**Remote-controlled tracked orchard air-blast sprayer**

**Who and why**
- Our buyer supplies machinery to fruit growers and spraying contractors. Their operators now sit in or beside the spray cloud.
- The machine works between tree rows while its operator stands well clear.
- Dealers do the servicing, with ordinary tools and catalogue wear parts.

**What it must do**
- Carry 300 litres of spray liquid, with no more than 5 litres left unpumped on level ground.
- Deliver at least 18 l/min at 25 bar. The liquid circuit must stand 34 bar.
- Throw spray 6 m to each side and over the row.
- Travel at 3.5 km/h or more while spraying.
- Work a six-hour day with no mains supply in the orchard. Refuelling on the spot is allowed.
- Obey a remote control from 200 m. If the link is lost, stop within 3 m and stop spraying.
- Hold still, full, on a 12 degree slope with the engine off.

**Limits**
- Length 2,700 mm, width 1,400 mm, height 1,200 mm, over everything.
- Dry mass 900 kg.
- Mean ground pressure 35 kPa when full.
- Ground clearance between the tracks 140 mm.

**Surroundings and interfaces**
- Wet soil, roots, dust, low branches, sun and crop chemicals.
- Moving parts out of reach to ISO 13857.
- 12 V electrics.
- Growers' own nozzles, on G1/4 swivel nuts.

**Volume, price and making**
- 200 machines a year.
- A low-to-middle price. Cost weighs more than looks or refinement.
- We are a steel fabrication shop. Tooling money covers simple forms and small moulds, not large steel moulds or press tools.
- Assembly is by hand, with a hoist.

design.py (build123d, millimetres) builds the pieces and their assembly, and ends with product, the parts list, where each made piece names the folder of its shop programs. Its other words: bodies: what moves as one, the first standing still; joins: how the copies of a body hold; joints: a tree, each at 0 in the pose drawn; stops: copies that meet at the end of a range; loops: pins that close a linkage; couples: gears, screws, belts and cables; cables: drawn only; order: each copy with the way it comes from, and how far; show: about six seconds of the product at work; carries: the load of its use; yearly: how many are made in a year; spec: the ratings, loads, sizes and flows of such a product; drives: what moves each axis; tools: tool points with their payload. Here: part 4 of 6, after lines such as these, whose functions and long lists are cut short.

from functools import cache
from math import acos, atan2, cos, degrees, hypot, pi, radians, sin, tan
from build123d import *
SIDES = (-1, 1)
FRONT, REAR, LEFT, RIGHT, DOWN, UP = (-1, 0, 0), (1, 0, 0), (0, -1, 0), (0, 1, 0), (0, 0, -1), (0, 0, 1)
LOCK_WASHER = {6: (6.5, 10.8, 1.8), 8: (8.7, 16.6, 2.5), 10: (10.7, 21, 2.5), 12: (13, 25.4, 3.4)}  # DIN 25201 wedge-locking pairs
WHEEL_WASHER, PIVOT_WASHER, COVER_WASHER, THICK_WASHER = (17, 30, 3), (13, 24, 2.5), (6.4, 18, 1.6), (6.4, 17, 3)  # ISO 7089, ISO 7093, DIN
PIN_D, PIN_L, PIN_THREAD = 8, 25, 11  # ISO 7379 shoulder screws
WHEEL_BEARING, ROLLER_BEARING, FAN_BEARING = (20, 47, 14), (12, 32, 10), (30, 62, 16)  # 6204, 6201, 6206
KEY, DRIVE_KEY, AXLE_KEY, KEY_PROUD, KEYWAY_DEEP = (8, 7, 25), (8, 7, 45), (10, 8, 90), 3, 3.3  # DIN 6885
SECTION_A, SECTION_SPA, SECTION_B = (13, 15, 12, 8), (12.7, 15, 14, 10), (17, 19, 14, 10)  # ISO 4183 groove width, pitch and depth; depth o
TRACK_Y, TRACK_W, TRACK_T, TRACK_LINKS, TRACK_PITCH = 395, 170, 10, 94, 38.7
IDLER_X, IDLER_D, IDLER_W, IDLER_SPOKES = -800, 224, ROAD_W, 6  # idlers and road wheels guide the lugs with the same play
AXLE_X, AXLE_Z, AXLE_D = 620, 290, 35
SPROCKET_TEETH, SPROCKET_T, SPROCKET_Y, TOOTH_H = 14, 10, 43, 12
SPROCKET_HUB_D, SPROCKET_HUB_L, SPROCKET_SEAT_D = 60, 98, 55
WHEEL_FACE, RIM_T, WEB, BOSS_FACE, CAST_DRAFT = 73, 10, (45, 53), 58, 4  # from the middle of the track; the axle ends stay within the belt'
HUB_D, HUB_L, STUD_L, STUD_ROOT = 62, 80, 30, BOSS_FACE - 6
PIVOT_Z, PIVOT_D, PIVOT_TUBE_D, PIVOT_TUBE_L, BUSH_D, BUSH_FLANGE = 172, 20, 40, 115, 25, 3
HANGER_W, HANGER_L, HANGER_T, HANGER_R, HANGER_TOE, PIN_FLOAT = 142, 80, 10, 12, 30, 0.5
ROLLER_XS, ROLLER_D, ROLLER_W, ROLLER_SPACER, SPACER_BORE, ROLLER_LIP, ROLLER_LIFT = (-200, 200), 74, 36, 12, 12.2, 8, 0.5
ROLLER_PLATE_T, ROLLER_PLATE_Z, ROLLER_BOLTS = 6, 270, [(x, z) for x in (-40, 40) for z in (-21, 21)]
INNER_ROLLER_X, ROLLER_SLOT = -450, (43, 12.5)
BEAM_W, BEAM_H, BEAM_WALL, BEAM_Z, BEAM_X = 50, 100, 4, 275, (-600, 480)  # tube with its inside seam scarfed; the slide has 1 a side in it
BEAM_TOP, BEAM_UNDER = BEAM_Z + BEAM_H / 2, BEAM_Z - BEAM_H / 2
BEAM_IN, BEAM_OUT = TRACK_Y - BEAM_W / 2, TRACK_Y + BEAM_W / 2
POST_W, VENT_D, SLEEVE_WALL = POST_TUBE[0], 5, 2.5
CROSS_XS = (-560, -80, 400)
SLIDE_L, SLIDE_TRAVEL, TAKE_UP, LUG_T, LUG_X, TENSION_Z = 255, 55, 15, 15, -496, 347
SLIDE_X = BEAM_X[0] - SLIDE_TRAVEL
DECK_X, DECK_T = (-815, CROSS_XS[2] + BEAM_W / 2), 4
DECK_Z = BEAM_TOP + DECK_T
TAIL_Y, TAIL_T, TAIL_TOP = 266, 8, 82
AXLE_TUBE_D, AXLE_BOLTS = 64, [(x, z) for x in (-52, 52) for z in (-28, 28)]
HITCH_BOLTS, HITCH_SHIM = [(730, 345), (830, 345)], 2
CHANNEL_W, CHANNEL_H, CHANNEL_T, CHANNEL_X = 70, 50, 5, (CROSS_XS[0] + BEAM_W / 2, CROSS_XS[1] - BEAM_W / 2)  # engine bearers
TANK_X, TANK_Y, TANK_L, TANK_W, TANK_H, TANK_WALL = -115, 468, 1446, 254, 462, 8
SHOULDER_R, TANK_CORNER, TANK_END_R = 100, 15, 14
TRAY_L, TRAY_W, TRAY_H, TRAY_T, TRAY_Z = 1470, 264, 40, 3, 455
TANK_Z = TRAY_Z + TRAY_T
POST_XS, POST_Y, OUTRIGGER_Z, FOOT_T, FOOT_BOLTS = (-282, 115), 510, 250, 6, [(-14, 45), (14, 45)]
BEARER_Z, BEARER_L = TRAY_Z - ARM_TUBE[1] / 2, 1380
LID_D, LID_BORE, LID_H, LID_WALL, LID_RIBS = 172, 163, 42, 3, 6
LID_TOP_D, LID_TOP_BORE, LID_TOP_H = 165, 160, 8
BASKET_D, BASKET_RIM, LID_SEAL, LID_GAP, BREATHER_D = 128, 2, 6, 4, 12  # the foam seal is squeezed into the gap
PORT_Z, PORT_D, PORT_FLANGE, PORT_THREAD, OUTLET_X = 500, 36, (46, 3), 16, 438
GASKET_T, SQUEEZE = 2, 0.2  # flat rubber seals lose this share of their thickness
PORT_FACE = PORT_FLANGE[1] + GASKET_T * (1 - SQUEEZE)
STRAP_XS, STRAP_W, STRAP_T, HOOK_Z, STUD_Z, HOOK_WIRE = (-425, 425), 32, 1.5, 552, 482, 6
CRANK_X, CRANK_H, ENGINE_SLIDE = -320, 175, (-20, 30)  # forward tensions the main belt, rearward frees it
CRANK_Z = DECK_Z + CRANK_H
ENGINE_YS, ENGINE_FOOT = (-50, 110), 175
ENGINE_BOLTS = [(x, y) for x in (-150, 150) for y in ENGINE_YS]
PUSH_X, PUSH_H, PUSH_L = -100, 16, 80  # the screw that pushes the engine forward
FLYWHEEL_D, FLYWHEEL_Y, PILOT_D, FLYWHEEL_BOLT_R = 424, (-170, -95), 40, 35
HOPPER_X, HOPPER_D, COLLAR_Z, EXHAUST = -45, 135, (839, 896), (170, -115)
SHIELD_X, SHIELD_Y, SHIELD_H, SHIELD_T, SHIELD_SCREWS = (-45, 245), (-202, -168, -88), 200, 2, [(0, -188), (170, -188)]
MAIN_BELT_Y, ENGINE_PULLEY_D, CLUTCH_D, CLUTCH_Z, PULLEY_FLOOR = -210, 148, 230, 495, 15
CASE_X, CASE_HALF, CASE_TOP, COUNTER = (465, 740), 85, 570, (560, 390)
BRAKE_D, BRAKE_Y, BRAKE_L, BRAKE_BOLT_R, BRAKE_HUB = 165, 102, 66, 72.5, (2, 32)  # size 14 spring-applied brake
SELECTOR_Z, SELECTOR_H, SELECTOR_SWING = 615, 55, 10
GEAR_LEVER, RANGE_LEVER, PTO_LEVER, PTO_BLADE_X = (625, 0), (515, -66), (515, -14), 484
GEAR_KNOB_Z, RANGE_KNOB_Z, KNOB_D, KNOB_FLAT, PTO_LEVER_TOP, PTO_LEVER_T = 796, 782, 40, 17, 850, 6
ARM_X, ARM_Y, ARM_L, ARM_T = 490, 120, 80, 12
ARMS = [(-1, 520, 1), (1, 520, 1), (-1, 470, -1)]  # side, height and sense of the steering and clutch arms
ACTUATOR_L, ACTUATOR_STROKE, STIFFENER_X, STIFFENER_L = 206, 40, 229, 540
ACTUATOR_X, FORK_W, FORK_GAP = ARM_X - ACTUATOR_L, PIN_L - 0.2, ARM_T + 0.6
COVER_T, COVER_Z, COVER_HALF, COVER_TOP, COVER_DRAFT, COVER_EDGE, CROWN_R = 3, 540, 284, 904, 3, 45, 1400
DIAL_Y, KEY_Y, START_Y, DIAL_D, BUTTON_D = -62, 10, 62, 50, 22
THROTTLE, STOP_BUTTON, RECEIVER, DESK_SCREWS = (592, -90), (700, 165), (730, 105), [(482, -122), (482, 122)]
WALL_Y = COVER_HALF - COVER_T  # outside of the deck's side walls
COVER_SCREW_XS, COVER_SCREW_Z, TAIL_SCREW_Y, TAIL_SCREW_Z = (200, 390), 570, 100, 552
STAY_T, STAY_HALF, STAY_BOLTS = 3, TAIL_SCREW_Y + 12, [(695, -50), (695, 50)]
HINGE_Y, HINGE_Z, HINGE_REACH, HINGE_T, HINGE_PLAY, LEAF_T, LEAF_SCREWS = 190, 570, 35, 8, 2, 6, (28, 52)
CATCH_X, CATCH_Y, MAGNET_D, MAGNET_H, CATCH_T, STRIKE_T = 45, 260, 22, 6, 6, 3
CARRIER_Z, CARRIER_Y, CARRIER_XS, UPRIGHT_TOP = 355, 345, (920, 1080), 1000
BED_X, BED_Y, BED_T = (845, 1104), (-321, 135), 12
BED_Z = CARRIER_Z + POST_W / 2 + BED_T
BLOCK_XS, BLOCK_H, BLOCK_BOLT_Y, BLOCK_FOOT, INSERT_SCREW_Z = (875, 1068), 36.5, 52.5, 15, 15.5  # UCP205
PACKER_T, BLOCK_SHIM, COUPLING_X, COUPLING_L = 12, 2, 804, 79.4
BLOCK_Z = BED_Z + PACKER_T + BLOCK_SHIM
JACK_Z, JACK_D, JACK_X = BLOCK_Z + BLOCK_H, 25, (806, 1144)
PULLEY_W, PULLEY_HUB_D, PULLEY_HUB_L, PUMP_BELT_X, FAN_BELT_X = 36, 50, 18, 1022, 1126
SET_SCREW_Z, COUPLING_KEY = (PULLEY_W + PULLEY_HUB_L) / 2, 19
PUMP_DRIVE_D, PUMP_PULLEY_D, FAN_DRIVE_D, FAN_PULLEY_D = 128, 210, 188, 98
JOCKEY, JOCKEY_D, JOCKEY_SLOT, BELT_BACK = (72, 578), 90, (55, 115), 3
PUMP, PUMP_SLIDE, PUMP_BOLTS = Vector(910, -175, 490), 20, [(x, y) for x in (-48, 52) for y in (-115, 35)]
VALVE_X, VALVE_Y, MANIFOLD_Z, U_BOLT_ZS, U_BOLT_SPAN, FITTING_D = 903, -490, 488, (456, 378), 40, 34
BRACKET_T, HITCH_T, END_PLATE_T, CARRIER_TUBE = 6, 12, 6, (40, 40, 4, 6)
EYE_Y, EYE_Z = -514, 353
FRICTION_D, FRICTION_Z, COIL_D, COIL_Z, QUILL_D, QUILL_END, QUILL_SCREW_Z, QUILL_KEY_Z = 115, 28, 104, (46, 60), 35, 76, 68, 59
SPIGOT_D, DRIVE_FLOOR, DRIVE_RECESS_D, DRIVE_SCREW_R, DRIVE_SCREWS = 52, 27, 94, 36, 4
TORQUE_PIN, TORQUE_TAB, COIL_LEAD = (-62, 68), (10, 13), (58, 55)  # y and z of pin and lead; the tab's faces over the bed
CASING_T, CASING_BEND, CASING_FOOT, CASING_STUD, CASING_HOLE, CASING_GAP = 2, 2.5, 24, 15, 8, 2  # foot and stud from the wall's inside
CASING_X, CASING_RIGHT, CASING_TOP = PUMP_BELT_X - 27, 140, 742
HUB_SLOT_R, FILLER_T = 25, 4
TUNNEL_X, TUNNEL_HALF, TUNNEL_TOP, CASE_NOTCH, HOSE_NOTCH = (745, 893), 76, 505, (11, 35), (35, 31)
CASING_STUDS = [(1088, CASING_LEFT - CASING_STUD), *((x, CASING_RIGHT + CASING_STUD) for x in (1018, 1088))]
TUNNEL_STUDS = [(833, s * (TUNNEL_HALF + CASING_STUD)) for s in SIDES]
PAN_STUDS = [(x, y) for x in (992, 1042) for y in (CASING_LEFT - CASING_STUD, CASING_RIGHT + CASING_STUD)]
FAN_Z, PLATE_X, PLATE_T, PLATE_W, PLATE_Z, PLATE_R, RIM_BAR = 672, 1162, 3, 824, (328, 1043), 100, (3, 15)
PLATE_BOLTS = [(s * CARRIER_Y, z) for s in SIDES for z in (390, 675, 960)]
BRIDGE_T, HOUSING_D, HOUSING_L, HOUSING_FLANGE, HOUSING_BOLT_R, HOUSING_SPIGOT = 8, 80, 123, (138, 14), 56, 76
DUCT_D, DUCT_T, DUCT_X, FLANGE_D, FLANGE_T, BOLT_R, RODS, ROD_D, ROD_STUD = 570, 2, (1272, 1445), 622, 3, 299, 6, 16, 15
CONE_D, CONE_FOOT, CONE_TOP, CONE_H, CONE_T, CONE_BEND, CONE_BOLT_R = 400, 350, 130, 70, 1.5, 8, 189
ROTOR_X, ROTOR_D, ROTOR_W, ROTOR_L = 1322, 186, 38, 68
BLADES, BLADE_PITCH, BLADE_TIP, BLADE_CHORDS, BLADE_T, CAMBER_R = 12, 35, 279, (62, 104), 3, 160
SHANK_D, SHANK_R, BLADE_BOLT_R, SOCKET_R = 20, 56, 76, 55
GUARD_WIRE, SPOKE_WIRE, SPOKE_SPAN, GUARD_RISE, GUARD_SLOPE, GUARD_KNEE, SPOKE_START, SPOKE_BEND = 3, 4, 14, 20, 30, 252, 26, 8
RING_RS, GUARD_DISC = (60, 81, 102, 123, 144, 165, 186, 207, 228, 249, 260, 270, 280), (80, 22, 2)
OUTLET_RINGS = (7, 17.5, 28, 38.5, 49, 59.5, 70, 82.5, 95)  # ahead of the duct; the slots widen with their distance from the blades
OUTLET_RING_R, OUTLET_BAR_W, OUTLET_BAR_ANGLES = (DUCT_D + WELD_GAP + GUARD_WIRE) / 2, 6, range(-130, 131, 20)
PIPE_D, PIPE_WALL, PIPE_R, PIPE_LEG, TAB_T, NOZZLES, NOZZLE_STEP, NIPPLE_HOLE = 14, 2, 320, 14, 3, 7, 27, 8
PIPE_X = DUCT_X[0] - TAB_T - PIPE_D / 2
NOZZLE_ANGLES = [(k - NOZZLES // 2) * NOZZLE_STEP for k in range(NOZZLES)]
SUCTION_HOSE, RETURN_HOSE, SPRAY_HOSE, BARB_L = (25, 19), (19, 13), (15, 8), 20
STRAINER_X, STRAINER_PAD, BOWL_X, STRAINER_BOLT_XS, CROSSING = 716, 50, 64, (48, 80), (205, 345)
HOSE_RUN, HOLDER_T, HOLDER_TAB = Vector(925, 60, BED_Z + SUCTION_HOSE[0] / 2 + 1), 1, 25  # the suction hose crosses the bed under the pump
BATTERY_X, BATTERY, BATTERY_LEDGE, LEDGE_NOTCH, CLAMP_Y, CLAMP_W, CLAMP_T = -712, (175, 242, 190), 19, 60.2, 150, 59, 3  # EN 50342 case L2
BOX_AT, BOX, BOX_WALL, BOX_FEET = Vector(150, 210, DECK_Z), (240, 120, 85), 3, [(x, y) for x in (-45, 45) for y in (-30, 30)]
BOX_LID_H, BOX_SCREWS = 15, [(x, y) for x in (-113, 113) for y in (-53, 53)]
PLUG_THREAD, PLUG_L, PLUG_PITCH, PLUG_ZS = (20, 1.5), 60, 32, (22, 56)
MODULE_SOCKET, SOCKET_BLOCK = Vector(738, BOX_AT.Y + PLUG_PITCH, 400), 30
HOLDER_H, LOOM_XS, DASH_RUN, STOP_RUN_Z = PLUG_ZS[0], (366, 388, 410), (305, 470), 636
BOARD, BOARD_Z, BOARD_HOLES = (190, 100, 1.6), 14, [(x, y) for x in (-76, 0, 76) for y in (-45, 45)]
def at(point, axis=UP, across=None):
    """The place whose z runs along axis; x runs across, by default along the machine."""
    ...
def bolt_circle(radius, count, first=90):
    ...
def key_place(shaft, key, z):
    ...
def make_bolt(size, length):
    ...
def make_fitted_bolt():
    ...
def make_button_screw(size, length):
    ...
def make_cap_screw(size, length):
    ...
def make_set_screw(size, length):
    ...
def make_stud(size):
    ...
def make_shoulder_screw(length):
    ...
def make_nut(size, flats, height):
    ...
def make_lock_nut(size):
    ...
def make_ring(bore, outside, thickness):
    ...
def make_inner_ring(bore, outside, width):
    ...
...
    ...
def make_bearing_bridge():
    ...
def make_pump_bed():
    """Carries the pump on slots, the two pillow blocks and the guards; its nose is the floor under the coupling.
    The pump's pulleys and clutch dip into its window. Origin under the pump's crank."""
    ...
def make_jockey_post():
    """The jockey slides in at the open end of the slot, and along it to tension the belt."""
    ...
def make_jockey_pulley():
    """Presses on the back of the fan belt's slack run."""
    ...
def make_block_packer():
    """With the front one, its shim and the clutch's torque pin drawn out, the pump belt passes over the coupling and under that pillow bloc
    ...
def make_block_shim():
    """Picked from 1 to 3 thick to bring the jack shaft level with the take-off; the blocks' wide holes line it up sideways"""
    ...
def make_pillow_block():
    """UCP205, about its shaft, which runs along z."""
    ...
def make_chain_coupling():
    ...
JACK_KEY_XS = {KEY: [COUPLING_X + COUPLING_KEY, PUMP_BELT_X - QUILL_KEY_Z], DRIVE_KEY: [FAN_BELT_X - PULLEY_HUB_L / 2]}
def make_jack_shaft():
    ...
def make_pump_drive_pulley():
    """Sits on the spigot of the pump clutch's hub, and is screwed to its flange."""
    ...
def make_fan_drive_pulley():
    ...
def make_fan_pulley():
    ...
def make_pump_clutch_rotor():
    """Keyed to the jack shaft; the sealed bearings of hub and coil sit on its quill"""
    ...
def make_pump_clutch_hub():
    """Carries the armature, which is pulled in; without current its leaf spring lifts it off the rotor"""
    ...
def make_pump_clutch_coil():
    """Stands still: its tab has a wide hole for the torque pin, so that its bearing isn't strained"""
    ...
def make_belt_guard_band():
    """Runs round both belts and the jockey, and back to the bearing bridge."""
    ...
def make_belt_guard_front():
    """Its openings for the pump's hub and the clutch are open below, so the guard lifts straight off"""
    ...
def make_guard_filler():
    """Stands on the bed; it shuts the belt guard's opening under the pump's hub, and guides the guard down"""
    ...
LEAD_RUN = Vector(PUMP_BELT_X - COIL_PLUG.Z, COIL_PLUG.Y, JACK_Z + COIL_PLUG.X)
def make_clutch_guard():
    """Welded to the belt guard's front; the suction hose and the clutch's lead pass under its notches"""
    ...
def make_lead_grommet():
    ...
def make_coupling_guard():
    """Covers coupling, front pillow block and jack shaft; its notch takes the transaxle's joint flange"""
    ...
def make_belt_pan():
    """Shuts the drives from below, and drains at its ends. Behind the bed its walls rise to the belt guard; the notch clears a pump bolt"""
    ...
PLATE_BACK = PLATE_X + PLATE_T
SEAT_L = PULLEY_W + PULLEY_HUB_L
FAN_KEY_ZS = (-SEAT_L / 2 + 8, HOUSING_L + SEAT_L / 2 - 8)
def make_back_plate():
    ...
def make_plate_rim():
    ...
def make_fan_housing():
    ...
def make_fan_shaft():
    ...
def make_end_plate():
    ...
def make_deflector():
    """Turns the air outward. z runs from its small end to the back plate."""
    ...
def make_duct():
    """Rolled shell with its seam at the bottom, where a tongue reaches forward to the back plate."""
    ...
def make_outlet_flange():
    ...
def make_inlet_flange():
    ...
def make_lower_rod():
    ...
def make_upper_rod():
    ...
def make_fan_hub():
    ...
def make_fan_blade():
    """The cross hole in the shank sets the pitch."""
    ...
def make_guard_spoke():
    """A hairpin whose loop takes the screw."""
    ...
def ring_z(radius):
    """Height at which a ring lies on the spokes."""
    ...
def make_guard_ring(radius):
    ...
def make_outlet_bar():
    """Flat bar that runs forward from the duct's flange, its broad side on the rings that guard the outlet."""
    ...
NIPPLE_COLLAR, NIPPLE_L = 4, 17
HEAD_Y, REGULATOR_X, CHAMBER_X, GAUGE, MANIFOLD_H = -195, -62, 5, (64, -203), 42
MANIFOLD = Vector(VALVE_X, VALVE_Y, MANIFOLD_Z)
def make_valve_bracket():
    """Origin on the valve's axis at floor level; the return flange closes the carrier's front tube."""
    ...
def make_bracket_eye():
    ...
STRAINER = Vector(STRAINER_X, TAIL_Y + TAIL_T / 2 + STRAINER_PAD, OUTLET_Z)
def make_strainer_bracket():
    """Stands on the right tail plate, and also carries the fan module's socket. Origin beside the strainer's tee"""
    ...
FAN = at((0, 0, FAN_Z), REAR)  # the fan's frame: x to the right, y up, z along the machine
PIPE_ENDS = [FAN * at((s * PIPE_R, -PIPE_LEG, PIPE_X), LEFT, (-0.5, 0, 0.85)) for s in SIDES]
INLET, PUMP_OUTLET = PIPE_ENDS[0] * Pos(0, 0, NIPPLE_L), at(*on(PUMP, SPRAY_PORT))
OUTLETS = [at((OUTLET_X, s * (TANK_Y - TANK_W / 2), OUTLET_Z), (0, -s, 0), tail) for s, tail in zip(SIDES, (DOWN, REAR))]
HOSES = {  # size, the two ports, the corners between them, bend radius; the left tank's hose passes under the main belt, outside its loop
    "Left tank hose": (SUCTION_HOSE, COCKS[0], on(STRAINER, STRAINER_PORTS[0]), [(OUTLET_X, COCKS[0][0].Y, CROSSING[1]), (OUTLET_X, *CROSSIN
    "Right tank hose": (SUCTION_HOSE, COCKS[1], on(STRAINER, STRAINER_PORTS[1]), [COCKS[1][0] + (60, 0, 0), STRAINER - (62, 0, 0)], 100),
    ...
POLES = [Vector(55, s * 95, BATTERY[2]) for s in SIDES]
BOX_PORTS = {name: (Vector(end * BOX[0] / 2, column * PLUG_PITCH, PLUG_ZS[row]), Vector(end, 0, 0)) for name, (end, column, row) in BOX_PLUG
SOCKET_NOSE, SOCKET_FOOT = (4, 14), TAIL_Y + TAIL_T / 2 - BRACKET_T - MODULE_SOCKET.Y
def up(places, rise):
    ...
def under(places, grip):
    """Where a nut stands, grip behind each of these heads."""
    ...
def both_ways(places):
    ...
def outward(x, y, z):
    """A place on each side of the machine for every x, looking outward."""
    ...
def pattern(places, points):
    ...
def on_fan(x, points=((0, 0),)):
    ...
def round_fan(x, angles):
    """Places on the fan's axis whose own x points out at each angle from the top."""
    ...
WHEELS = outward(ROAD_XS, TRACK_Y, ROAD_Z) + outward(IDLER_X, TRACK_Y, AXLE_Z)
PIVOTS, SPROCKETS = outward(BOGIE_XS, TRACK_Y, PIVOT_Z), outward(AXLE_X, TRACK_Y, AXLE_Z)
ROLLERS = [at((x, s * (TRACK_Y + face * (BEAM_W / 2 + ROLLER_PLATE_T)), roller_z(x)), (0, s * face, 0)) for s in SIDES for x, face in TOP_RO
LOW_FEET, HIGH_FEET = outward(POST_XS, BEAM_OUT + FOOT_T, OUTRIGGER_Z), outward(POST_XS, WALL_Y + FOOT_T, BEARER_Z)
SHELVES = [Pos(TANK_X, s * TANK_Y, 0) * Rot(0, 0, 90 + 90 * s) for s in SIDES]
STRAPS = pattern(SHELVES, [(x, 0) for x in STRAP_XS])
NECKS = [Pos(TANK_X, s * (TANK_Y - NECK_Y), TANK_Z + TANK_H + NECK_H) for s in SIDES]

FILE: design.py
PORTS = [at((TANK_X + TANK_L / 2, s * TANK_Y, PORT_Z), REAR) for s in SIDES] + OUTLETS
CRANK, CLUTCH = at(ENGINE, LEFT), at((AXLE_X, 0, CLUTCH_Z), LEFT)
ACTUATORS = [at((ACTUATOR_X, s * ARM_Y, z + sense * ARM_L), REAR) for s, z, sense in ARMS]
PIN_HEADS = lambda x: [at((x, s * (ARM_Y + PIN_L / 2), z + sense * ARM_L), (0, s, 0)) for s, z, sense in ARMS]
LEAVES = [at((HINGE_X, s * LEAF_Y, HINGE_Z), (0, -s, 0), (WALL_OUT, 0, -WALL_UP)) for s in SIDES]
JACK = at((0, 0, JACK_Z), REAR, UP)
PUMP_CLUTCH = at((PUMP_BELT_X, 0, JACK_Z), FRONT, UP)
ROTOR = FAN * Pos(0, 0, PLATE_X + HOUSING_L)
ROD_ANGLES = [360 * k / RODS - 60 for k in range(RODS)]
ROD_AT = lambda x: pattern(round_fan(x, ROD_ANGLES), [(BOLT_R, 0)])
ROD_SEATS = sorted(under(ROD_AT(PLATE_BACK), PLATE_T), key=lambda seat: seat.position.Z)

SWITCHES = [on_dash(KEY_Y), on_dash(START_Y), on_desk(*STOP_BUTTON), on_desk(*RECEIVER)]
SOCKETS = {name: at(BOX_AT + point, way) for name, (point, way) in BOX_PORTS.items()}
*SIGNAL_SOCKETS, SUPPLY_SOCKET = SOCKETS.values()
SEAT = lambda hose, gap=6: [at(point + way * gap, way) for size, *ports, _, _ in HOSES.values() if size == hose for point, way in ports]
HITCH_Y = TAIL_Y - (TAIL_T + HITCH_T) / 2 - HITCH_SHIM
TAIL_GRIP = COVER_T + STAY_T + end_lean(STAY_HALF, TAIL_SCREW_Z) - end_lean(TAIL_SCREW_Y, TAIL_SCREW_Z)
CATCHES = [at((CATCH_X, s * CATCH_Y, COVER_Z), UP, (0, s, 0)) for s in SIDES]
HOLDERS = {  # cable holders, by the copy that each is stuck to
    "Deck-1": [*(Pos(x, BOX_AT.Y + PLUG_PITCH, DECK_Z) for x in (-620, -430, -270, -110)), *(at((x, y, DECK_Z), UP, RIGHT) for x, y in zip(LOOM_XS, (30, 80, 150))),
               *(at((x, WALL_Y - DECK_T, DASH_RUN[1]), LEFT) for x in (155, 260)), at((DASH_RUN[0], WALL_Y - DECK_T, COVER_Z - 15), LEFT, UP)],
    "Console-1": [at((x, COVER_HALF - COVER_T - lean(STOP_RUN_Z), STOP_RUN_Z), (0, -WALL_OUT, -WALL_UP)) for x in (445, 600)],
    "Pump bed-1": [at((BED_X[0], -305, BED_Z - BED_T / 2), FRONT), *(at((BED_X[0] - HOLDER_H, s * 60, BED_Z - BED_T), DOWN, RIGHT) for s in SIDES), at((LEAD_RUN.X, CASING_RIGHT, BED_Z), UP, RIGHT)],
}

AT = {
    "Deck": [Pos(0, 0, DECK_Z)],
    "Track beam": [at((BEAM_X[0], s * TRACK_Y, BEAM_Z), REAR) for s in SIDES],
    "Cross member": [at((x, BEAM_IN, BEAM_Z), LEFT) for x in CROSS_XS],
    "Bracket sleeve": pattern(outward(ROLLER_XS, BEAM_IN, ROLLER_PLATE_Z), ROLLER_BOLTS),
    "Outrigger sleeve": pattern(outward(POST_XS, BEAM_IN, OUTRIGGER_Z), FOOT_BOLTS),
    "Tail plate": [at((AXLE_X, s * TAIL_Y, AXLE_Z), LEFT) for s in SIDES],
    "Bogie hanger": [at(pivot.position, UP, Plane(pivot).x_dir) for pivot in PIVOTS],
    "Hanger gusset": [at((pivot.position.X, pivot.position.Y + s * BEAM_W / 2, BEAM_UNDER), (s, 0, 0), (0, s, 0)) for pivot in PIVOTS for s in SIDES],
    "Deck stiffener": [at((STIFFENER_X, STIFFENER_L / 2, BEAM_TOP - POST_W / 2), LEFT)],
    "Engine bearer": [Pos(CRANK_X, y, BEAM_TOP) for y in ENGINE_YS],
    "Push lug": [at((PUSH_X, ENGINE_YS[0], DECK_Z + PUSH_H), REAR)],
    "Push screw": [at((CRANK_X + ENGINE_FOOT + PUSH_L, ENGINE_YS[0], DECK_Z + PUSH_H), REAR)],
    "Heat shield": [Pos(0, 0, DECK_Z)],
    "Shield screw": pattern([Pos(0, 0, DECK_Z + SHIELD_T)], SHIELD_SCREWS),
    "Strainer bracket": [at(STRAINER - (0, STRAINER_PAD + BRACKET_T / 2, 0), LEFT)],
    "Tension lug": [at((LUG_X, s * TRACK_Y, TENSION_Z), REAR) for s in SIDES],
    "Actuator post": [at((ACTUATOR_X, s * ARM_Y, DECK_Z), LEFT) for s in SIDES],
    "Hinge post": [at((HINGE_X, s * HINGE_Y, HINGE_Z), LEFT) for s in SIDES],
    "Bogie arm": PIVOTS,
    "Pivot tube": PIVOTS,
    "Pivot bush": up(both_ways(PIVOTS), PIVOT_TUBE_L / 2),
    "Pivot pin": up(PIVOTS, HANGER_W / 2),
    "Pivot washer": under(PIVOTS, HANGER_W / 2 + PIN_FLOAT),
    "Pivot nut": under(PIVOTS, HANGER_W / 2 + PIN_FLOAT + PIVOT_WASHER[2]),
    "Wheel hub": WHEELS,
    "Wheel axle": WHEELS,
    "Wheel bearing inner": up(both_ways(WHEELS), HUB_L / 2 - WHEEL_BEARING[2]),
    "Wheel bearing outer": up(both_ways(WHEELS), HUB_L / 2 - WHEEL_BEARING[2]),
    "Road wheel": both_ways(WHEELS[:-2]),
    "Idler wheel": both_ways(WHEELS[-2:]),
    "Wheel washer": up(both_ways(WHEELS), BOSS_FACE),
    "Wheel nut": up(both_ways(WHEELS), BOSS_FACE + WHEEL_WASHER[2]),
    "Idler slide": [at((SLIDE_X, s * TRACK_Y, BEAM_Z), REAR) for s in SIDES],
    "Slide head": [at((SLIDE_X - LUG_T / 2, s * TRACK_Y, BEAM_Z), REAR) for s in SIDES],
    "Idler arm": [at((IDLER_X, s * TRACK_Y, AXLE_Z), LEFT) for s in SIDES],
    "Tension screw": [at((LUG_X + LUG_T / 2 + 0.1, s * TRACK_Y, TENSION_Z), REAR) for s in SIDES],
    "Thrust nut": [at((LUG_X - LUG_T / 2 - 8 * k, s * TRACK_Y, TENSION_Z), FRONT) for s in SIDES for k in range(2)],
    "Sprocket hub": SPROCKETS,
    "Sprocket disc": up(both_ways(SPROCKETS), SPROCKET_Y),
    "Sprocket key": [place * key_place(AXLE_D, AXLE_KEY, 0) for place in SPROCKETS],
    "Sprocket washer": up(SPROCKETS, SPROCKET_HUB_L / 2),
    "Sprocket nut": up(SPROCKETS, SPROCKET_HUB_L / 2 + 3),
    "Roller bracket": outward(ROLLER_XS, BEAM_OUT + ROLLER_PLATE_T / 2, ROLLER_PLATE_Z),
    "Roller fork": [at((INNER_ROLLER_X, s * (BEAM_IN - ROLLER_PLATE_T / 2), BEAM_TOP), LEFT) for s in SIDES],
    "Bracket bolt": pattern(outward(ROLLER_XS, BEAM_OUT + ROLLER_PLATE_T, ROLLER_PLATE_Z), ROLLER_BOLTS),
    "Roller spacer": ROLLERS,
    "Roller": up(ROLLERS[:-1], ROLLER_SPACER - ROLLER_LIP),
    "Jockey pulley": up(ROLLERS[-1:], ROLLER_SPACER - ROLLER_LIP),
    "Roller bearing inner": pattern(ROLLERS, [(0, 0, ROLLER_SPACER + k * ROLLER_BEARING[2]) for k in range(2)]),
    "Roller bolt": up(ROLLERS, ROLLER_SPACER + 2 * ROLLER_BEARING[2]),
    "Roller nut": under(ROLLERS[:-1], ROLLER_PLATE_T) + under(ROLLERS[-1:], BED_T),
    "Track": [at((0, s * TRACK_Y, 0), LEFT) for s in SIDES],
    "Shelf tray": up(SHELVES, TRAY_Z),
    "Shelf bearer": [at((TANK_X - BEARER_L / 2, s * POST_Y, BEARER_Z), REAR) for s in SIDES],
    "Shelf arm": HIGH_FEET,
    "Shelf post": [at((x, s * POST_Y, OUTRIGGER_Z + POST_W / 2), UP, (s, 0, 0)) for s in SIDES for x in POST_XS],
    "Outrigger": LOW_FEET,
    "Shelf foot": up([foot for pair in zip(LOW_FEET, HIGH_FEET) for foot in pair], -FOOT_T / 2),
    "Outrigger nut": pattern(LOW_FEET, FOOT_BOLTS),
    "Shelf bolt": pattern(HIGH_FEET, FOOT_BOLTS),
    "Strap stud": [strap * at((0, s * TRAY_W / 2, STUD_Z), (0, s, 0)) for strap in STRAPS for s in SIDES],
    "Left tank": [Pos(TANK_X, -TANK_Y, TANK_Z)],
    "Right tank": [Pos(TANK_X, TANK_Y, TANK_Z)],
    "Filler basket": NECKS,
    "Lid seal": up(NECKS, LID_GAP - LID_SEAL),
    "Lid": up(NECKS, LID_GAP),
    "Breather": up(NECKS, LID_GAP - LID_WALL),
    "Tank boss": PORTS,
    "Port gasket": up(PORTS, PORT_FLANGE[1]),
    "Drain cock": up(PORTS[:2], PORT_FACE),
    "Tank outlet": up(PORTS[2:], PORT_FACE),
    "Strap": up(STRAPS, TANK_Z),
    "Strap hook": [strap * at((0, s * HOOK_Y, HOOK_Z), LEFT) for strap in STRAPS for s in SIDES],
    "Ratchet": [strap * at((0, -TANK_W / 2 - STRAP_T, TANK_Z + TANK_H - SHOULDER_R), LEFT) for strap in STRAPS],
    "Engine": [Pos(ENGINE)],
    "Water float": [Pos(HOPPER_X, 0, CRANK_Z + 300)],
    "Steam collar": [Pos(HOPPER_X, 0, COLLAR_Z[0])],
    "Crankshaft": [CRANK],
    "Engine pulley": up([CRANK], -FLYWHEEL_Y[0]),
    "Main belt": [at((0, MAIN_BELT_Y, 0), LEFT)],
    "Transaxle": [Pos(AXLE)],
    "Clutch pulley": [CLUTCH],
    "Clutch cap": up([CLUTCH], 40 - MAIN_BELT_Y),
    "Countershaft": [at((COUNTER[0], 0, COUNTER[1]), LEFT)],
    "Safety brake": [BRAKE],
    "Brake rotor": [BRAKE],
    "Brake key": [BRAKE * key_place(25, KEY, BRAKE_KEY_Z)],
    "Half shaft": outward(AXLE_X, 0, AXLE_Z),
    "Take off shaft": up([JACK], AXLE_X),
    "Selector": [at((*place, SELECTOR_Z), UP, Vector(axis).cross(Vector(UP))) for place, axis in SELECTORS],
    "Control arm": [at((ARM_X, s * ARM_Y, z), (0, s, 0), (0, 0, sense)) for s, z, sense in ARMS],
    "Gear lever": [Pos(*GEAR_LEVER, LEVER_Z)],
    "Range lever": [Pos(*RANGE_LEVER, LEVER_Z)],
    "Take off lever": [Pos(*PTO_LEVER, LEVER_Z)],
    "Ball knob": [Pos(*GEAR_LEVER, GEAR_KNOB_Z - KNOB_FLAT), Pos(*RANGE_LEVER, RANGE_KNOB_Z - KNOB_FLAT)],
    "Actuator": ACTUATORS,
    "Actuator rod": ACTUATORS,
    "Post pin": PIN_HEADS(ACTUATOR_X),
    "Arm pin": PIN_HEADS(ARM_X),
    "Hood": [Pos()],
    "Console": [Pos()],
    "Seam trim": [Pos()],
    "Console stay": [Pos(AXLE_X, 0, CASE_TOP)],
    "Console stud": [at(*stud) for stud in SIDE_STUDS],
    "Console screw": up([at(*screw) for screw in TAIL_SCREWS], COVER_WASHER[2]),
    "Hinge leaf": LEAVES,
    "Leaf washer": [at(*screw) for screw in NOSE_SCREWS],
    "Hinge pin": under(LEAVES, HINGE_T + HINGE_PLAY),
    "Hinge nut": up(LEAVES, LEAF_T),
    "Magnet lug": up(CATCHES, -MAGNET_H - CATCH_T / 2),
    "Hood magnet": up(CATCHES, -MAGNET_H),
    "Hood strike": CATCHES,
    "Dial": [on_dash(DIAL_Y)],
    "Dial nut": under([on_dash(DIAL_Y)], COVER_T),
    "Key switch": SWITCHES[:1],
    "Start button": SWITCHES[1:2],
    "Stop button": SWITCHES[2:3],
    "Receiver": SWITCHES[3:],
    "Switch nut": under(SWITCHES, COVER_T + 0.04),
    "Hand throttle": [on_desk(*THROTTLE)],
    "Throttle nut": under([on_desk(*THROTTLE)], COVER_T),
    "Desk screw": [on_desk(*screw) for screw in DESK_SCREWS],
    "Hitch lug": [at((CARRIER_XS[0] - POST_W / 2, s * HITCH_Y, CARRIER_Z), LEFT) for s in SIDES],
    "Hitch shim": outward((HITCH_BOLTS[0][0] + HITCH_BOLTS[1][0]) / 2, TAIL_Y - (TAIL_T + HITCH_SHIM) / 2, HITCH_BOLTS[0][1]),
    "Hitch bolt": [place for x, z in HITCH_BOLTS for place in outward(x, TAIL_Y + TAIL_T / 2, z)],
    "Carrier front": [at((CARRIER_XS[0], CARRIER_Y + POST_W / 2, CARRIER_Z), LEFT)],
    "Carrier cross": [at((CARRIER_XS[1], CARRIER_IN, CARRIER_Z), LEFT)],
    "Carrier arm": [at((CARRIER_XS[0] + POST_W / 2, s * CARRIER_Y, CARRIER_Z), REAR) for s in SIDES],
    "Upright": [Pos(UPRIGHT_X, s * CARRIER_Y, CARRIER_Z - POST_W / 2) for s in SIDES],
    "Upright sleeve": [at((PLATE_X - POST_W, y, z), REAR) for y, z in PLATE_BOLTS],
    "Bearing bridge": on_fan(PLATE_X - BRIDGE_T / 2),
    "Pump bed": [Pos(PUMP.X, PUMP.Y, BED_Z - BED_T / 2)],
    "Jockey post": [at((BED_X[1] - BED_T / 2, 0, BED_Z), REAR)],
    "Valve bracket": [Pos(VALVE_X, VALVE_Y, 0)],
    "Bracket eye": [at((VALVE_X - FITTING_D / 2 - BRACKET_T, EYE_Y, EYE_Z), UP, FRONT)],
    "Block packer": [Pos(x, 0, BED_Z + PACKER_T / 2) for x in BLOCK_XS],
    "Block shim": [Pos(x, 0, BLOCK_Z - BLOCK_SHIM / 2) for x in BLOCK_XS],
    "Pillow block": [at((x, 0, JACK_Z), REAR) for x in BLOCK_XS],
    "Insert screw": [Pos(x + INSERT_SCREW_Z, 0, JACK_Z + JACK_D / 2 + 6) for x in BLOCK_XS],
    "Jack shaft": up([JACK], JACK_X[0]),
    "Jack key": [JACK * key_place(JACK_D, KEY, x) for x in (*JACK_KEY_XS[KEY], COUPLING_X - COUPLING_KEY)],
    "Fan drive key": [JACK * key_place(JACK_D, DRIVE_KEY, x) for x in JACK_KEY_XS[DRIVE_KEY]],
    "Chain coupling": up([JACK], COUPLING_X),
    **{name: [PUMP_CLUTCH] for name in ("Pump clutch rotor", "Pump clutch hub", "Pump clutch coil", "Pump drive pulley")},
    "Torque pin": [Pos(PUMP_BELT_X - TORQUE_PIN[1], TORQUE_PIN[0], BED_Z + PIN_L)],
    "Fan drive pulley": under([JACK], -FAN_BELT_X),
    "Set screw": [Pos(x, 0, JACK_Z + JACK_D / 2 + KEY_PROUD + 10) for x in (COUPLING_X + COUPLING_KEY, PUMP_BELT_X - QUILL_SCREW_Z, FAN_BELT_X - SET_SCREW_Z, COUPLING_X - COUPLING_KEY)],
    "Pump belt": [at((PUMP_BELT_X, 0, 0), REAR)],
    "Fan belt": [at((FAN_BELT_X, 0, 0), REAR)],
    **{name: [Pos()] for name in ("Belt guard band", "Clutch guard", "Coupling guard", "Belt pan")},
    "Belt guard front": [at((CASING_X + CASING_T / 2, 0, 0), REAR)],
    "Guard filler": [at((CASING_X + CASING_T - FILLER_T / 2, PUMP.Y, BED_Z), REAR)],
    "Lead grommet": [at((LEAD_RUN.X, TUNNEL_HALF + CASING_T / 2, LEAD_RUN.Z), RIGHT)],
    "Casing stud": [Pos(x, y, BED_Z) for x, y in CASING_STUDS + TUNNEL_STUDS] + [at((x, y, BED_Z - BED_T), DOWN) for x, y in PAN_STUDS],
    "Back plate": on_fan(PLATE_X + PLATE_T / 2),
    "Plate rim": on_fan(PLATE_X),
    "Plate screw": [at((PLATE_BACK, y, z), REAR) for y, z in PLATE_BOLTS],
    "Fan housing": on_fan(PLATE_X),
    "Fan bearing inner": up(both_ways(on_fan(PLATE_X + HOUSING_L / 2)), HOUSING_L / 2 - FAN_BEARING[2]),
    "Fan shaft": on_fan(PLATE_X),
    "Fan key": [FAN * key_place(FAN_BEARING[0], KEY, PLATE_X + z) for z in FAN_KEY_ZS],
    "Fan pulley": on_fan(FAN_BELT_X),
    "End plate": up(both_ways(on_fan(PLATE_X + HOUSING_L / 2)), HOUSING_L / 2 + SEAT_L + END_PLATE_T / 2),
    "Fan hub": [ROTOR],
    "Fan blade": [place * Rot(BLADE_PITCH, 0, 0) for place in round_fan(ROTOR_X, range(0, 360, 360 // BLADES))],
    "Deflector": [FAN * Pos(0, 0, PLATE_BACK + CONE_H) * Rot(0, 180, 0)],
    "Deflector screw": on_fan(PLATE_BACK + CONE_T, bolt_circle(CONE_BOLT_R, 3)),
    "Duct": on_fan(DUCT_X[0]),
    "Outlet flange": on_fan(DUCT_X[0] + FLANGE_T / 2),
    "Outlet ring": [place for ahead in OUTLET_RINGS for place in on_fan(DUCT_X[0] - ahead)],
    "Outlet bar": pattern(round_fan(DUCT_X[0], OUTLET_BAR_ANGLES), [(OUTLET_RING_R + GUARD_WIRE, 0)]),
    "Inlet flange": on_fan(DUCT_X[1] - FLANGE_T / 2),
    "Upper rod": ROD_AT(PLATE_BACK)[:3],
    "Lower rod": ROD_AT(PLATE_BACK)[3:],
    "Rod screw": ROD_SEATS[:1],  # its low head lets the fan belt pass behind the drive pulley
    "Guard spoke": round_fan(DUCT_X[1], ROD_ANGLES),
    **{f"Guard ring {2 * r}": on_fan(DUCT_X[1] + ring_z(r)) for r in RING_RS},
    "Guard disc": on_fan(DUCT_X[1] + GUARD_RISE + SPOKE_WIRE + GUARD_DISC[2] / 2),
    "Guard washer": ROD_AT(DUCT_X[1] + SPOKE_WIRE),
    "Guard screw": ROD_AT(DUCT_X[1] + SPOKE_WIRE + THICK_WASHER[2]),
    "Guard nut": under(ROD_AT(DUCT_X[1]), FLANGE_T),
    "Nozzle pipe": on_fan(PIPE_X),
    "Pipe tab": ROD_AT(DUCT_X[0] - TAB_T / 2)[:3],
    "Nozzle nipple": under(pattern(round_fan(PIPE_X, NOZZLE_ANGLES), [(PIPE_R, 0)]), PIPE_D / 2),
    "End nipple": PIPE_ENDS,
    "Inlet elbow": [INLET],
    "Spray tail": [PUMP_OUTLET],
    "Hose nut": [INLET, PUMP_OUTLET],
    "Pipe cap": up(PIPE_ENDS[1:], NIPPLE_L),
    "Pump crankcase": [Pos(PUMP)],
    "Pump crank": [at(PUMP, REAR)],
    "Pump head": [Pos(PUMP)],
    "Air chamber": [Pos(PUMP + (CHAMBER_X, HEAD_Y, MANIFOLD_H + 26))],
    "Regulator": [Pos(PUMP + (REGULATOR_X, HEAD_Y, MANIFOLD_H + 68))],
    "Pressure gauge": [Pos(PUMP + (*GAUGE, MANIFOLD_H + 22))],
    **{name: [Pos(MANIFOLD)] for name in ("Suction tees", "Motor valve", "Valve drive", "Suction elbow")},
    "U bolt": [Pos(VALVE_X, VALVE_Y, z) for z in U_BOLT_ZS],
    "U bolt nut": [at((VALVE_X - FITTING_D / 2 - BRACKET_T, VALVE_Y + s * U_BOLT_SPAN / 2, z), FRONT) for z in U_BOLT_ZS for s in SIDES],
    "Strainer": [Pos(STRAINER)],
    **{name: [Pos(hose[1][0])] for name, hose in HOSES.items()},
    "Hose holder": [Pos(HOSE_RUN)],
    "Holder screw": [Pos(HOSE_RUN.X + HOLDER_TAB, HOSE_RUN.Y, BED_Z + 2 * HOLDER_T)],
    "Suction clip": SEAT(SUCTION_HOSE),
    "Return clip": SEAT(RETURN_HOSE),
    "Spray ferrule": SEAT(SPRAY_HOSE, 0),
    "Battery": [Pos(BATTERY_X, 0, DECK_Z)],
    **{name: [Pos(BATTERY_X, 0, DECK_Z) * Pos(pole)] for name, pole in zip(("Minus clamp", "Plus clamp"), POLES)},
    "Battery clamp": [at((BATTERY_X, s * CLAMP_Y, DECK_Z), UP, (s, 0, 0)) for s in SIDES],
    "Control box": [Pos(BOX_AT)],
    "Box lid": [Pos(BOX_AT + (0, 0, BOX[2]))],
    "Box screw": pattern([Pos(BOX_AT + (0, 0, BOX[2] + BOX_LID_H))], BOX_SCREWS),
    "Foot screw": under(pattern([Pos(BOX_AT)], BOX_FEET), DECK_T),
    "Box socket": SIGNAL_SOCKETS,
    "Module socket": [at(MODULE_SOCKET, FRONT)],
    "Socket screw": [at(MODULE_SOCKET + (SOCKET_BLOCK / 2, SOCKET_FOOT + BRACKET_T, 0), RIGHT)],
    "Supply socket": [SUPPLY_SOCKET],
    "Supply plug": [SUPPLY_SOCKET],
    "Relay board": [Pos(BOX_AT + (0, 0, BOARD_Z))],
    "Board screw": pattern([Pos(BOX_AT + (0, 0, BOARD_Z + BOARD[2]))], BOARD_HOLES),
    "Cable holder": [place for places in HOLDERS.values() for place in places],
}
AT |= {
    "Bracket nut": under(AT["Bracket bolt"], ROLLER_PLATE_T + BEAM_W),
    "Roller bearing outer": AT["Roller bearing inner"],
    "Outrigger bolt": under(AT["Outrigger nut"], FOOT_T + BEAM_W),
    "Shelf nut": under(AT["Shelf bolt"], FOOT_T + DECK_T),
    "Strap tail": AT["Ratchet"],
    "Console washer": up(AT["Console screw"], -COVER_WASHER[2]),
    "Stud washer": under(AT["Console stud"], COVER_T + DECK_T),
    "Console nut": under(AT["Console screw"], COVER_WASHER[2] + TAIL_GRIP) + under(AT["Console stud"], COVER_T + DECK_T + THICK_WASHER[2]),
    "Leaf screw": up(AT["Leaf washer"], COVER_WASHER[2]),
    "Desk nut": under(AT["Desk screw"], COVER_T),
    "Shield nut": under(AT["Shield screw"], SHIELD_T + DECK_T),
    "Hitch nut": under(AT["Hitch bolt"], TAIL_T + HITCH_SHIM + HITCH_T),
    "Push nut": up(AT["Push lug"], LUG_T / 2),
    "Pin nut": under(AT["Post pin"] + AT["Arm pin"], PIN_L),
    "Plug": AT["Box socket"] + AT["Module socket"],
    "Pillow insert": AT["Pillow block"],
    "Casing washer": up(AT["Casing stud"], CASING_T),
    "Casing nut": up(AT["Casing stud"], CASING_T + COVER_WASHER[2]),
    "Plate nut": under(AT["Plate screw"], PLATE_T + POST_W),
    "Fan bearing outer": AT["Fan bearing inner"],
    "Deflector nut": under(AT["Deflector screw"], CONE_T + PLATE_T),
    "Union seal": up(AT["Nozzle nipple"] + PIPE_ENDS, NIPPLE_L) + [PUMP_OUTLET],
    "Nozzle": up(AT["Nozzle nipple"], NIPPLE_L),
    "Nozzle nut": up(AT["Nozzle nipple"], NIPPLE_L),
    "Regulator knob": up(AT["Regulator"], 78),
    "Holder nut": under(AT["Holder screw"], 2 * HOLDER_T + BED_T),
    "Clamp bolt": up(AT["Battery clamp"], CLAMP_T),
    "Clamp nut": under(AT["Battery clamp"], DECK_T),
}

LOCKED = {  # bolts in tapped holes, and cap nuts: their size, and the seats of their lock washers
    "Engine bolt": (12, [at((CRANK_X + x, y, BEAM_TOP - CHANNEL_T), DOWN) for x, y in ENGINE_BOLTS]),
    "Lever bolt": (12, [Pos(*PTO_LEVER, LEVER_Z + PTO_LEVER_T)]),
    "Flywheel bolt": (10, pattern(up([CRANK], PULLEY_FLOOR - FLYWHEEL_Y[0]), bolt_circle(FLYWHEEL_BOLT_R, 3))),
    "Axle bolt": (10, pattern(outward(AXLE_X, TAIL_Y + TAIL_T / 2, AXLE_Z), AXLE_BOLTS)),
    "Block bolt": (10, [Pos(x, s * BLOCK_BOLT_Y, BLOCK_Z + BLOCK_FOOT) for x in BLOCK_XS for s in SIDES]),
    "Pump bolt": (10, [at((PUMP.X + x, PUMP.Y + y, BED_Z - BED_T), DOWN) for x, y in PUMP_BOLTS]),
    "Housing bolt": (10, under(on_fan(PLATE_X, bolt_circle(HOUSING_BOLT_R, 4, 45)), BRIDGE_T)),
    "End bolt": (10, up(AT["End plate"], END_PLATE_T / 2)),
    "Stay bolt": (8, [Pos(x, y, CASE_TOP + STAY_T) for x, y in STAY_BOLTS]),
    "Brake screw": (8, up(BRAKE_BOLTS, BRAKE_L)),
    "Strainer bolt": (8, [at(STRAINER + (x, -STRAINER_PAD - BRACKET_T, 0), LEFT) for x in STRAINER_BOLT_XS]),
    "Rod bolt": (8, ROD_SEATS[1:]),
    "Duct nut": (8, ROD_AT(DUCT_X[0] + FLANGE_T)),
    "Blade screw": (6, on_fan(ROTOR_X + ROTOR_W / 2, bolt_circle(BLADE_BOLT_R, BLADES))),
    "Pulley screw": (6, under(pattern([PUMP_CLUTCH], bolt_circle(DRIVE_SCREW_R, DRIVE_SCREWS, 45)), DRIVE_FLOOR - PULLEY_W / 2)),
}
for bolt_name, (bolt_size, bolt_seats) in LOCKED.items():
    AT.setdefault(f"Lock washer {bolt_size}", []).extend(bolt_seats)
    AT[bolt_name] = up(bolt_seats, LOCK_WASHER[bolt_size][2])
MAIN_BELT = [(CRANK_X, CRANK_Z, ENGINE_PULLEY_D / 2), (AXLE_X, CLUTCH_Z, CLUTCH_D / 2)]
PUMP_BELT = [(0, JACK_Z, PUMP_DRIVE_D / 2), (PUMP.Y, PUMP.Z, PUMP_PULLEY_D / 2)]
FAN_BELT = [(0, JACK_Z, FAN_DRIVE_D / 2), (*JOCKEY, -JOCKEY_D / 2 - BELT_BACK), (0, FAN_Z, FAN_PULLEY_D / 2)]


def copies(name, piece):
    return [place * piece for place in AT[name]]


if __name__ == "__main__":
    assembly = Compound(children=[
        *copies("Deck", make_deck()),  # Deck
        *copies("Track beam", make_track_beam()),  # Track beam
        *copies("Cross member", make_cross_member()),  # Cross member
        *copies("Bracket sleeve", make_bracket_sleeve()),  # Bracket sleeve
        *copies("Outrigger sleeve", make_outrigger_sleeve()),  # Outrigger sleeve
        *copies("Tail plate", make_tail_plate()),  # Tail plate
        *copies("Bogie hanger", make_bogie_hanger()),  # Bogie hanger
        *copies("Hanger gusset", make_hanger_gusset()),  # Hanger gusset
        *copies("Deck stiffener", make_deck_stiffener()),  # Deck stiffener
        *copies("Engine bearer", make_engine_bearer()),  # Engine bearer
        *copies("Push lug", make_push_lug()),  # Push lug
        *copies("Push screw", make_bolt(12, PUSH_L)),  # Push screw
        *copies("Push nut", make_nut(12, 18, 6)),  # Push nut
        *copies("Heat shield", make_heat_shield()),  # Heat shield
        *copies("Shield screw", make_button_screw(6, 16)),  # Shield screw
        *copies("Shield nut", make_lock_nut(6)),  # Shield nut
        *copies("Strainer bracket", make_strainer_bracket()),  # Strainer bracket
        *copies("Tension lug", make_tension_lug()),  # Tension lug
        *copies("Actuator post", make_actuator_post()),  # Actuator post
        *copies("Hinge post", make_hinge_post()),  # Hinge post
        *copies("Bogie arm", make_bogie_arm()),  # Bogie arm
        *copies("Pivot tube", make_pivot_tube()),  # Pivot tube
        *copies("Pivot bush", make_pivot_bush()),  # Pivot bush
        *copies("Pivot pin", make_pivot_pin()),  # Pivot pin
        *copies("Pivot washer", make_ring(*PIVOT_WASHER)),  # Pivot washer
        *copies("Pivot nut", make_lock_nut(12)),  # Pivot nut
        *copies("Wheel hub", make_wheel_hub()),  # Wheel hub
        *copies("Wheel axle", make_wheel_axle()),  # Wheel axle
        *copies("Wheel bearing inner", make_inner_ring(*WHEEL_BEARING)),  # Wheel bearing inner
        *copies("Wheel bearing outer", make_outer_ring(*WHEEL_BEARING)),  # Wheel bearing outer
        *copies("Road wheel", make_road_wheel()),  # Road wheel
        *copies("Idler wheel", make_idler_wheel()),  # Idler wheel
        *copies("Wheel washer", make_ring(*WHEEL_WASHER)),  # Wheel washer
        *copies("Wheel nut", make_lock_nut(16)),  # Wheel nut
        *copies("Idler slide", make_idler_slide()),  # Idler slide
        *copies("Slide head", make_slide_head()),  # Slide head
        *copies("Idler arm", make_idler_arm()),  # Idler arm
        *copies("Tension screw", make_bolt(16, 200)),  # Tension screw
        *copies("Thrust nut", make_nut(16, 24, 8)),  # Thrust nut
        *copies("Sprocket hub", make_sprocket_hub()),  # Sprocket hub
        *copies("Sprocket disc", make_sprocket_disc()),  # Sprocket disc
        *copies("Sprocket key", make_key(*AXLE_KEY)),  # Sprocket key
        *copies("Sprocket washer", make_ring(17, 50, 3)),  # Sprocket washer
        *copies("Sprocket nut", make_lock_nut(16)),  # Sprocket nut
        *copies("Roller bracket", make_roller_bracket()),  # Roller bracket
        *copies("Roller fork", make_roller_fork()),  # Roller fork
        *copies("Bracket bolt", make_bolt(8, 70)),  # Bracket bolt
        *copies("Roller spacer", make_roller_spacer()),  # Roller spacer
        *copies("Roller", make_roller()),  # Roller
        *copies("Jockey pulley", make_jockey_pulley()),  # Jockey pulley
        *copies("Roller bearing inner", make_inner_ring(*ROLLER_BEARING)),  # Roller bearing inner
        *copies("Roller bolt", make_bolt(12, 60)),  # Roller bolt
        *copies("Roller nut", make_lock_nut(12)),  # Roller nut
        *copies("Track", make_track()),  # Track
        *copies("Shelf tray", make_shelf_tray()),  # Shelf tray
        *copies("Shelf bearer", make_shelf_bearer()),  # Shelf bearer
        *copies("Shelf arm", make_shelf_arm()),  # Shelf arm
        *copies("Shelf post", make_shelf_post()),  # Shelf post
        *copies("Outrigger", make_outrigger()),  # Outrigger
        *copies("Shelf foot", make_shelf_foot()),  # Shelf foot
        *copies("Outrigger nut", make_lock_nut(10)),  # Outrigger nut
        *copies("Shelf bolt", make_bolt(10, 25)),  # Shelf bolt
        *copies("Strap stud", make_strap_stud()),  # Strap stud
        *copies("Left tank", make_left_tank()),  # Left tank
        *copies("Right tank", make_right_tank()),  # Right tank
        *copies("Filler basket", make_filler_basket()),  # Filler basket
        *copies("Lid seal", make_ring(BASKET_D + 2, LID_TOP_BORE + 1, LID_SEAL)),  # Lid seal
        *copies("Lid", make_lid()),  # Lid
        *copies("Breather", make_breather()),  # Breather
        *copies("Tank boss", make_tank_boss()),  # Tank boss
        *copies("Port gasket", make_ring(27, 40, GASKET_T)),  # Port gasket
        *copies("Drain cock", make_drain_cock()),  # Drain cock
        *copies("Tank outlet", make_tank_outlet()),  # Tank outlet
        *copies("Strap", make_strap()),  # Strap
        *copies("Strap hook", make_strap_hook()),  # Strap hook
        *copies("Ratchet", make_ratchet()),  # Ratchet
        *copies("Engine", make_engine()),  # Engine
        *copies("Water float", make_water_float()),  # Water float
        *copies("Steam collar", make_steam_collar()),  # Steam collar
        *copies("Crankshaft", make_crankshaft()),  # Crankshaft
        *copies("Engine pulley", make_engine_pulley()),  # Engine pulley
        *copies("Main belt", make_v_belt(MAIN_BELT, SECTION_B, 3)),  # Main belt
        *copies("Transaxle", make_transaxle()),  # Transaxle
        *copies("Clutch pulley", make_clutch_pulley()),  # Clutch pulley
        *copies("Clutch cap", make_clutch_cap()),  # Clutch cap
        *copies("Countershaft", make_countershaft()),  # Countershaft
        *copies("Safety brake", make_safety_brake()),  # Safety brake
        *copies("Brake rotor", make_brake_rotor()),  # Brake rotor
        *copies("Brake key", make_key(*KEY)),  # Brake key
        *copies("Brake screw", make_cap_screw(8, 80)),  # Brake screw
        *copies("Half shaft", make_half_shaft()),  # Half shaft
        *copies("Take off shaft", make_take_off_shaft()),  # Take off shaft
        *copies("Selector", make_selector()),  # Selector
        *copies("Control arm", make_control_arm()),  # Control arm
        *copies("Gear lever", make_gear_lever()),  # Gear lever
        *copies("Range lever", make_range_lever()),  # Range lever
        *copies("Take off lever", make_take_off_lever()),  # Take off lever
        *copies("Ball knob", make_ball_knob()),  # Ball knob
        *copies("Actuator", make_actuator()),  # Actuator
        *copies("Actuator rod", make_actuator_rod()),  # Actuator rod
        *copies("Post pin", make_shoulder_screw(PIN_L)),  # Post pin
        *copies("Arm pin", make_shoulder_screw(PIN_L)),  # Arm pin
        *copies("Pin nut", make_lock_nut(6)),  # Pin nut
        *copies("Hood", make_hood()),  # Hood
        *copies("Console", make_console()),  # Console
        *copies("Seam trim", make_seam_trim()),  # Seam trim
        *copies("Console stay", make_console_stay()),  # Console stay
        *copies("Console stud", make_console_stud()),  # Console stud
        *copies("Console screw", make_button_screw(6, 16)),  # Console screw
        *copies("Hinge leaf", make_hinge_leaf()),  # Hinge leaf
        *copies("Leaf washer", make_ring(*COVER_WASHER)),  # Leaf washer
        *copies("Hinge pin", make_shoulder_screw(HINGE_T + HINGE_PLAY)),  # Hinge pin
        *copies("Hinge nut", make_nut(6, 10, 3)),  # Hinge nut
        *copies("Magnet lug", make_magnet_lug()),  # Magnet lug
        *copies("Hood magnet", make_hood_magnet()),  # Hood magnet
        *copies("Hood strike", make_hood_strike()),  # Hood strike
        *copies("Dial", make_dial()),  # Dial
        *copies("Dial nut", make_ring(DIAL_D - 2, 60, 10)),  # Dial nut
        *copies("Key switch", make_key_switch()),  # Key switch
        *copies("Start button", make_start_button()),  # Start button
        *copies("Stop button", make_stop_button()),  # Stop button
        *copies("Switch nut", make_nut(BUTTON_D, 27, 5)),  # Switch nut
        *copies("Hand throttle", make_hand_throttle()),  # Hand throttle
        *copies("Throttle nut", make_lock_nut(8)),  # Throttle nut
        *copies("Desk screw", make_button_screw(6, 12)),  # Desk screw
        *copies("Hitch lug", make_hitch_lug()),  # Hitch lug
        *copies("Hitch shim", make_hitch_shim()),  # Hitch shim
        *copies("Hitch bolt", make_fitted_bolt()),  # Hitch bolt
        *copies("Carrier front", make_carrier_front()),  # Carrier front
        *copies("Carrier cross", make_carrier_cross()),  # Carrier cross
        *copies("Carrier arm", make_carrier_arm()),  # Carrier arm
        *copies("Upright", make_upright()),  # Upright
        *copies("Upright sleeve", make_upright_sleeve()),  # Upright sleeve
        *copies("Bearing bridge", make_bearing_bridge()),  # Bearing bridge
        *copies("Pump bed", make_pump_bed()),  # Pump bed
        *copies("Jockey post", make_jockey_post()),  # Jockey post
        *copies("Valve bracket", make_valve_bracket()),  # Valve bracket
        *copies("Bracket eye", make_bracket_eye()),  # Bracket eye
        *copies("Block packer", make_block_packer()),  # Block packer
        *copies("Block shim", make_block_shim()),  # Block shim
        *copies("Pillow block", make_pillow_block()),  # Pillow block
        *copies("Insert screw", make_set_screw(6, 6)),  # Insert screw
        *copies("Jack shaft", make_jack_shaft()),  # Jack shaft
        *copies("Jack key", make_key(*KEY)),  # Jack key
        *copies("Fan drive key", make_key(*DRIVE_KEY)),  # Fan drive key
        *copies("Chain coupling", make_chain_coupling()),  # Chain coupling
        *copies("Pump clutch rotor", make_pump_clutch_rotor()),  # Pump clutch rotor
        *copies("Pump clutch hub", make_pump_clutch_hub()),  # Pump clutch hub
        *copies("Pump clutch coil", make_pump_clutch_coil()),  # Pump clutch coil
        *copies("Torque pin", make_shoulder_screw(PIN_L)),  # Torque pin
        *copies("Pump drive pulley", make_pump_drive_pulley()),  # Pump drive pulley
        *copies("Pulley screw", make_cap_screw(6, 35)),  # Pulley screw
        *copies("Fan drive pulley", make_fan_drive_pulley()),  # Fan drive pulley
        *copies("Set screw", make_set_screw(8, 10)),  # Set screw
        *copies("Pump belt", make_v_belt(PUMP_BELT, SECTION_A, 2)),  # Pump belt
        *copies("Fan belt", make_v_belt(FAN_BELT, SECTION_SPA, 2)),  # Fan belt
        *copies("Belt guard band", make_belt_guard_band()),  # Belt guard band
        *copies("Belt guard front", make_belt_guard_front()),  # Belt guard front
        *copies("Clutch guard", make_clutch_guard()),  # Clutch guard
        *copies("Lead grommet", make_lead_grommet()),  # Lead grommet
        *copies("Guard filler", make_guard_filler()),  # Guard filler
        *copies("Coupling guard", make_coupling_guard()),  # Coupling guard
        *copies("Belt pan", make_belt_pan()),  # Belt pan
        *copies("Casing washer", make_ring(*COVER_WASHER)),  # Casing washer
        *copies("Casing stud", make_stud(6)),  # Casing stud
        *copies("Casing nut", make_lock_nut(6)),  # Casing nut
        *copies("Back plate", make_back_plate()),  # Back plate
        *copies("Plate rim", make_plate_rim()),  # Plate rim
        *copies("Plate screw", make_button_screw(8, 55)),  # Plate screw
        *copies("Fan housing", make_fan_housing()),  # Fan housing
        *copies("Fan bearing inner", make_inner_ring(*FAN_BEARING)),  # Fan bearing inner
        *copies("Fan shaft", make_fan_shaft()),  # Fan shaft
        *copies("Fan key", make_key(*KEY)),  # Fan key
        *copies("Fan pulley", make_fan_pulley()),  # Fan pulley
        *copies("End plate", make_end_plate()),  # End plate
        *copies("Fan hub", make_fan_hub()),  # Fan hub
        *copies("Fan blade", make_fan_blade()),  # Fan blade
        *copies("Deflector", make_deflector()),  # Deflector
        *copies("Deflector screw", make_button_screw(6, 12)),  # Deflector screw
        *copies("Duct", make_duct()),  # Duct
        *copies("Outlet flange", make_outlet_flange()),  # Outlet flange
        *copies("Inlet flange", make_inlet_flange()),  # Inlet flange
        *copies("Outlet ring", make_guard_ring(OUTLET_RING_R)),  # Outlet ring
        *copies("Outlet bar", make_outlet_bar()),  # Outlet bar
        *copies("Upper rod", make_upper_rod()),  # Upper rod
        *copies("Lower rod", make_lower_rod()),  # Lower rod
        *copies("Guard spoke", make_guard_spoke()),  # Guard spoke
        *copies("Guard ring 120", make_guard_ring(RING_RS[0])),  # Guard ring 120
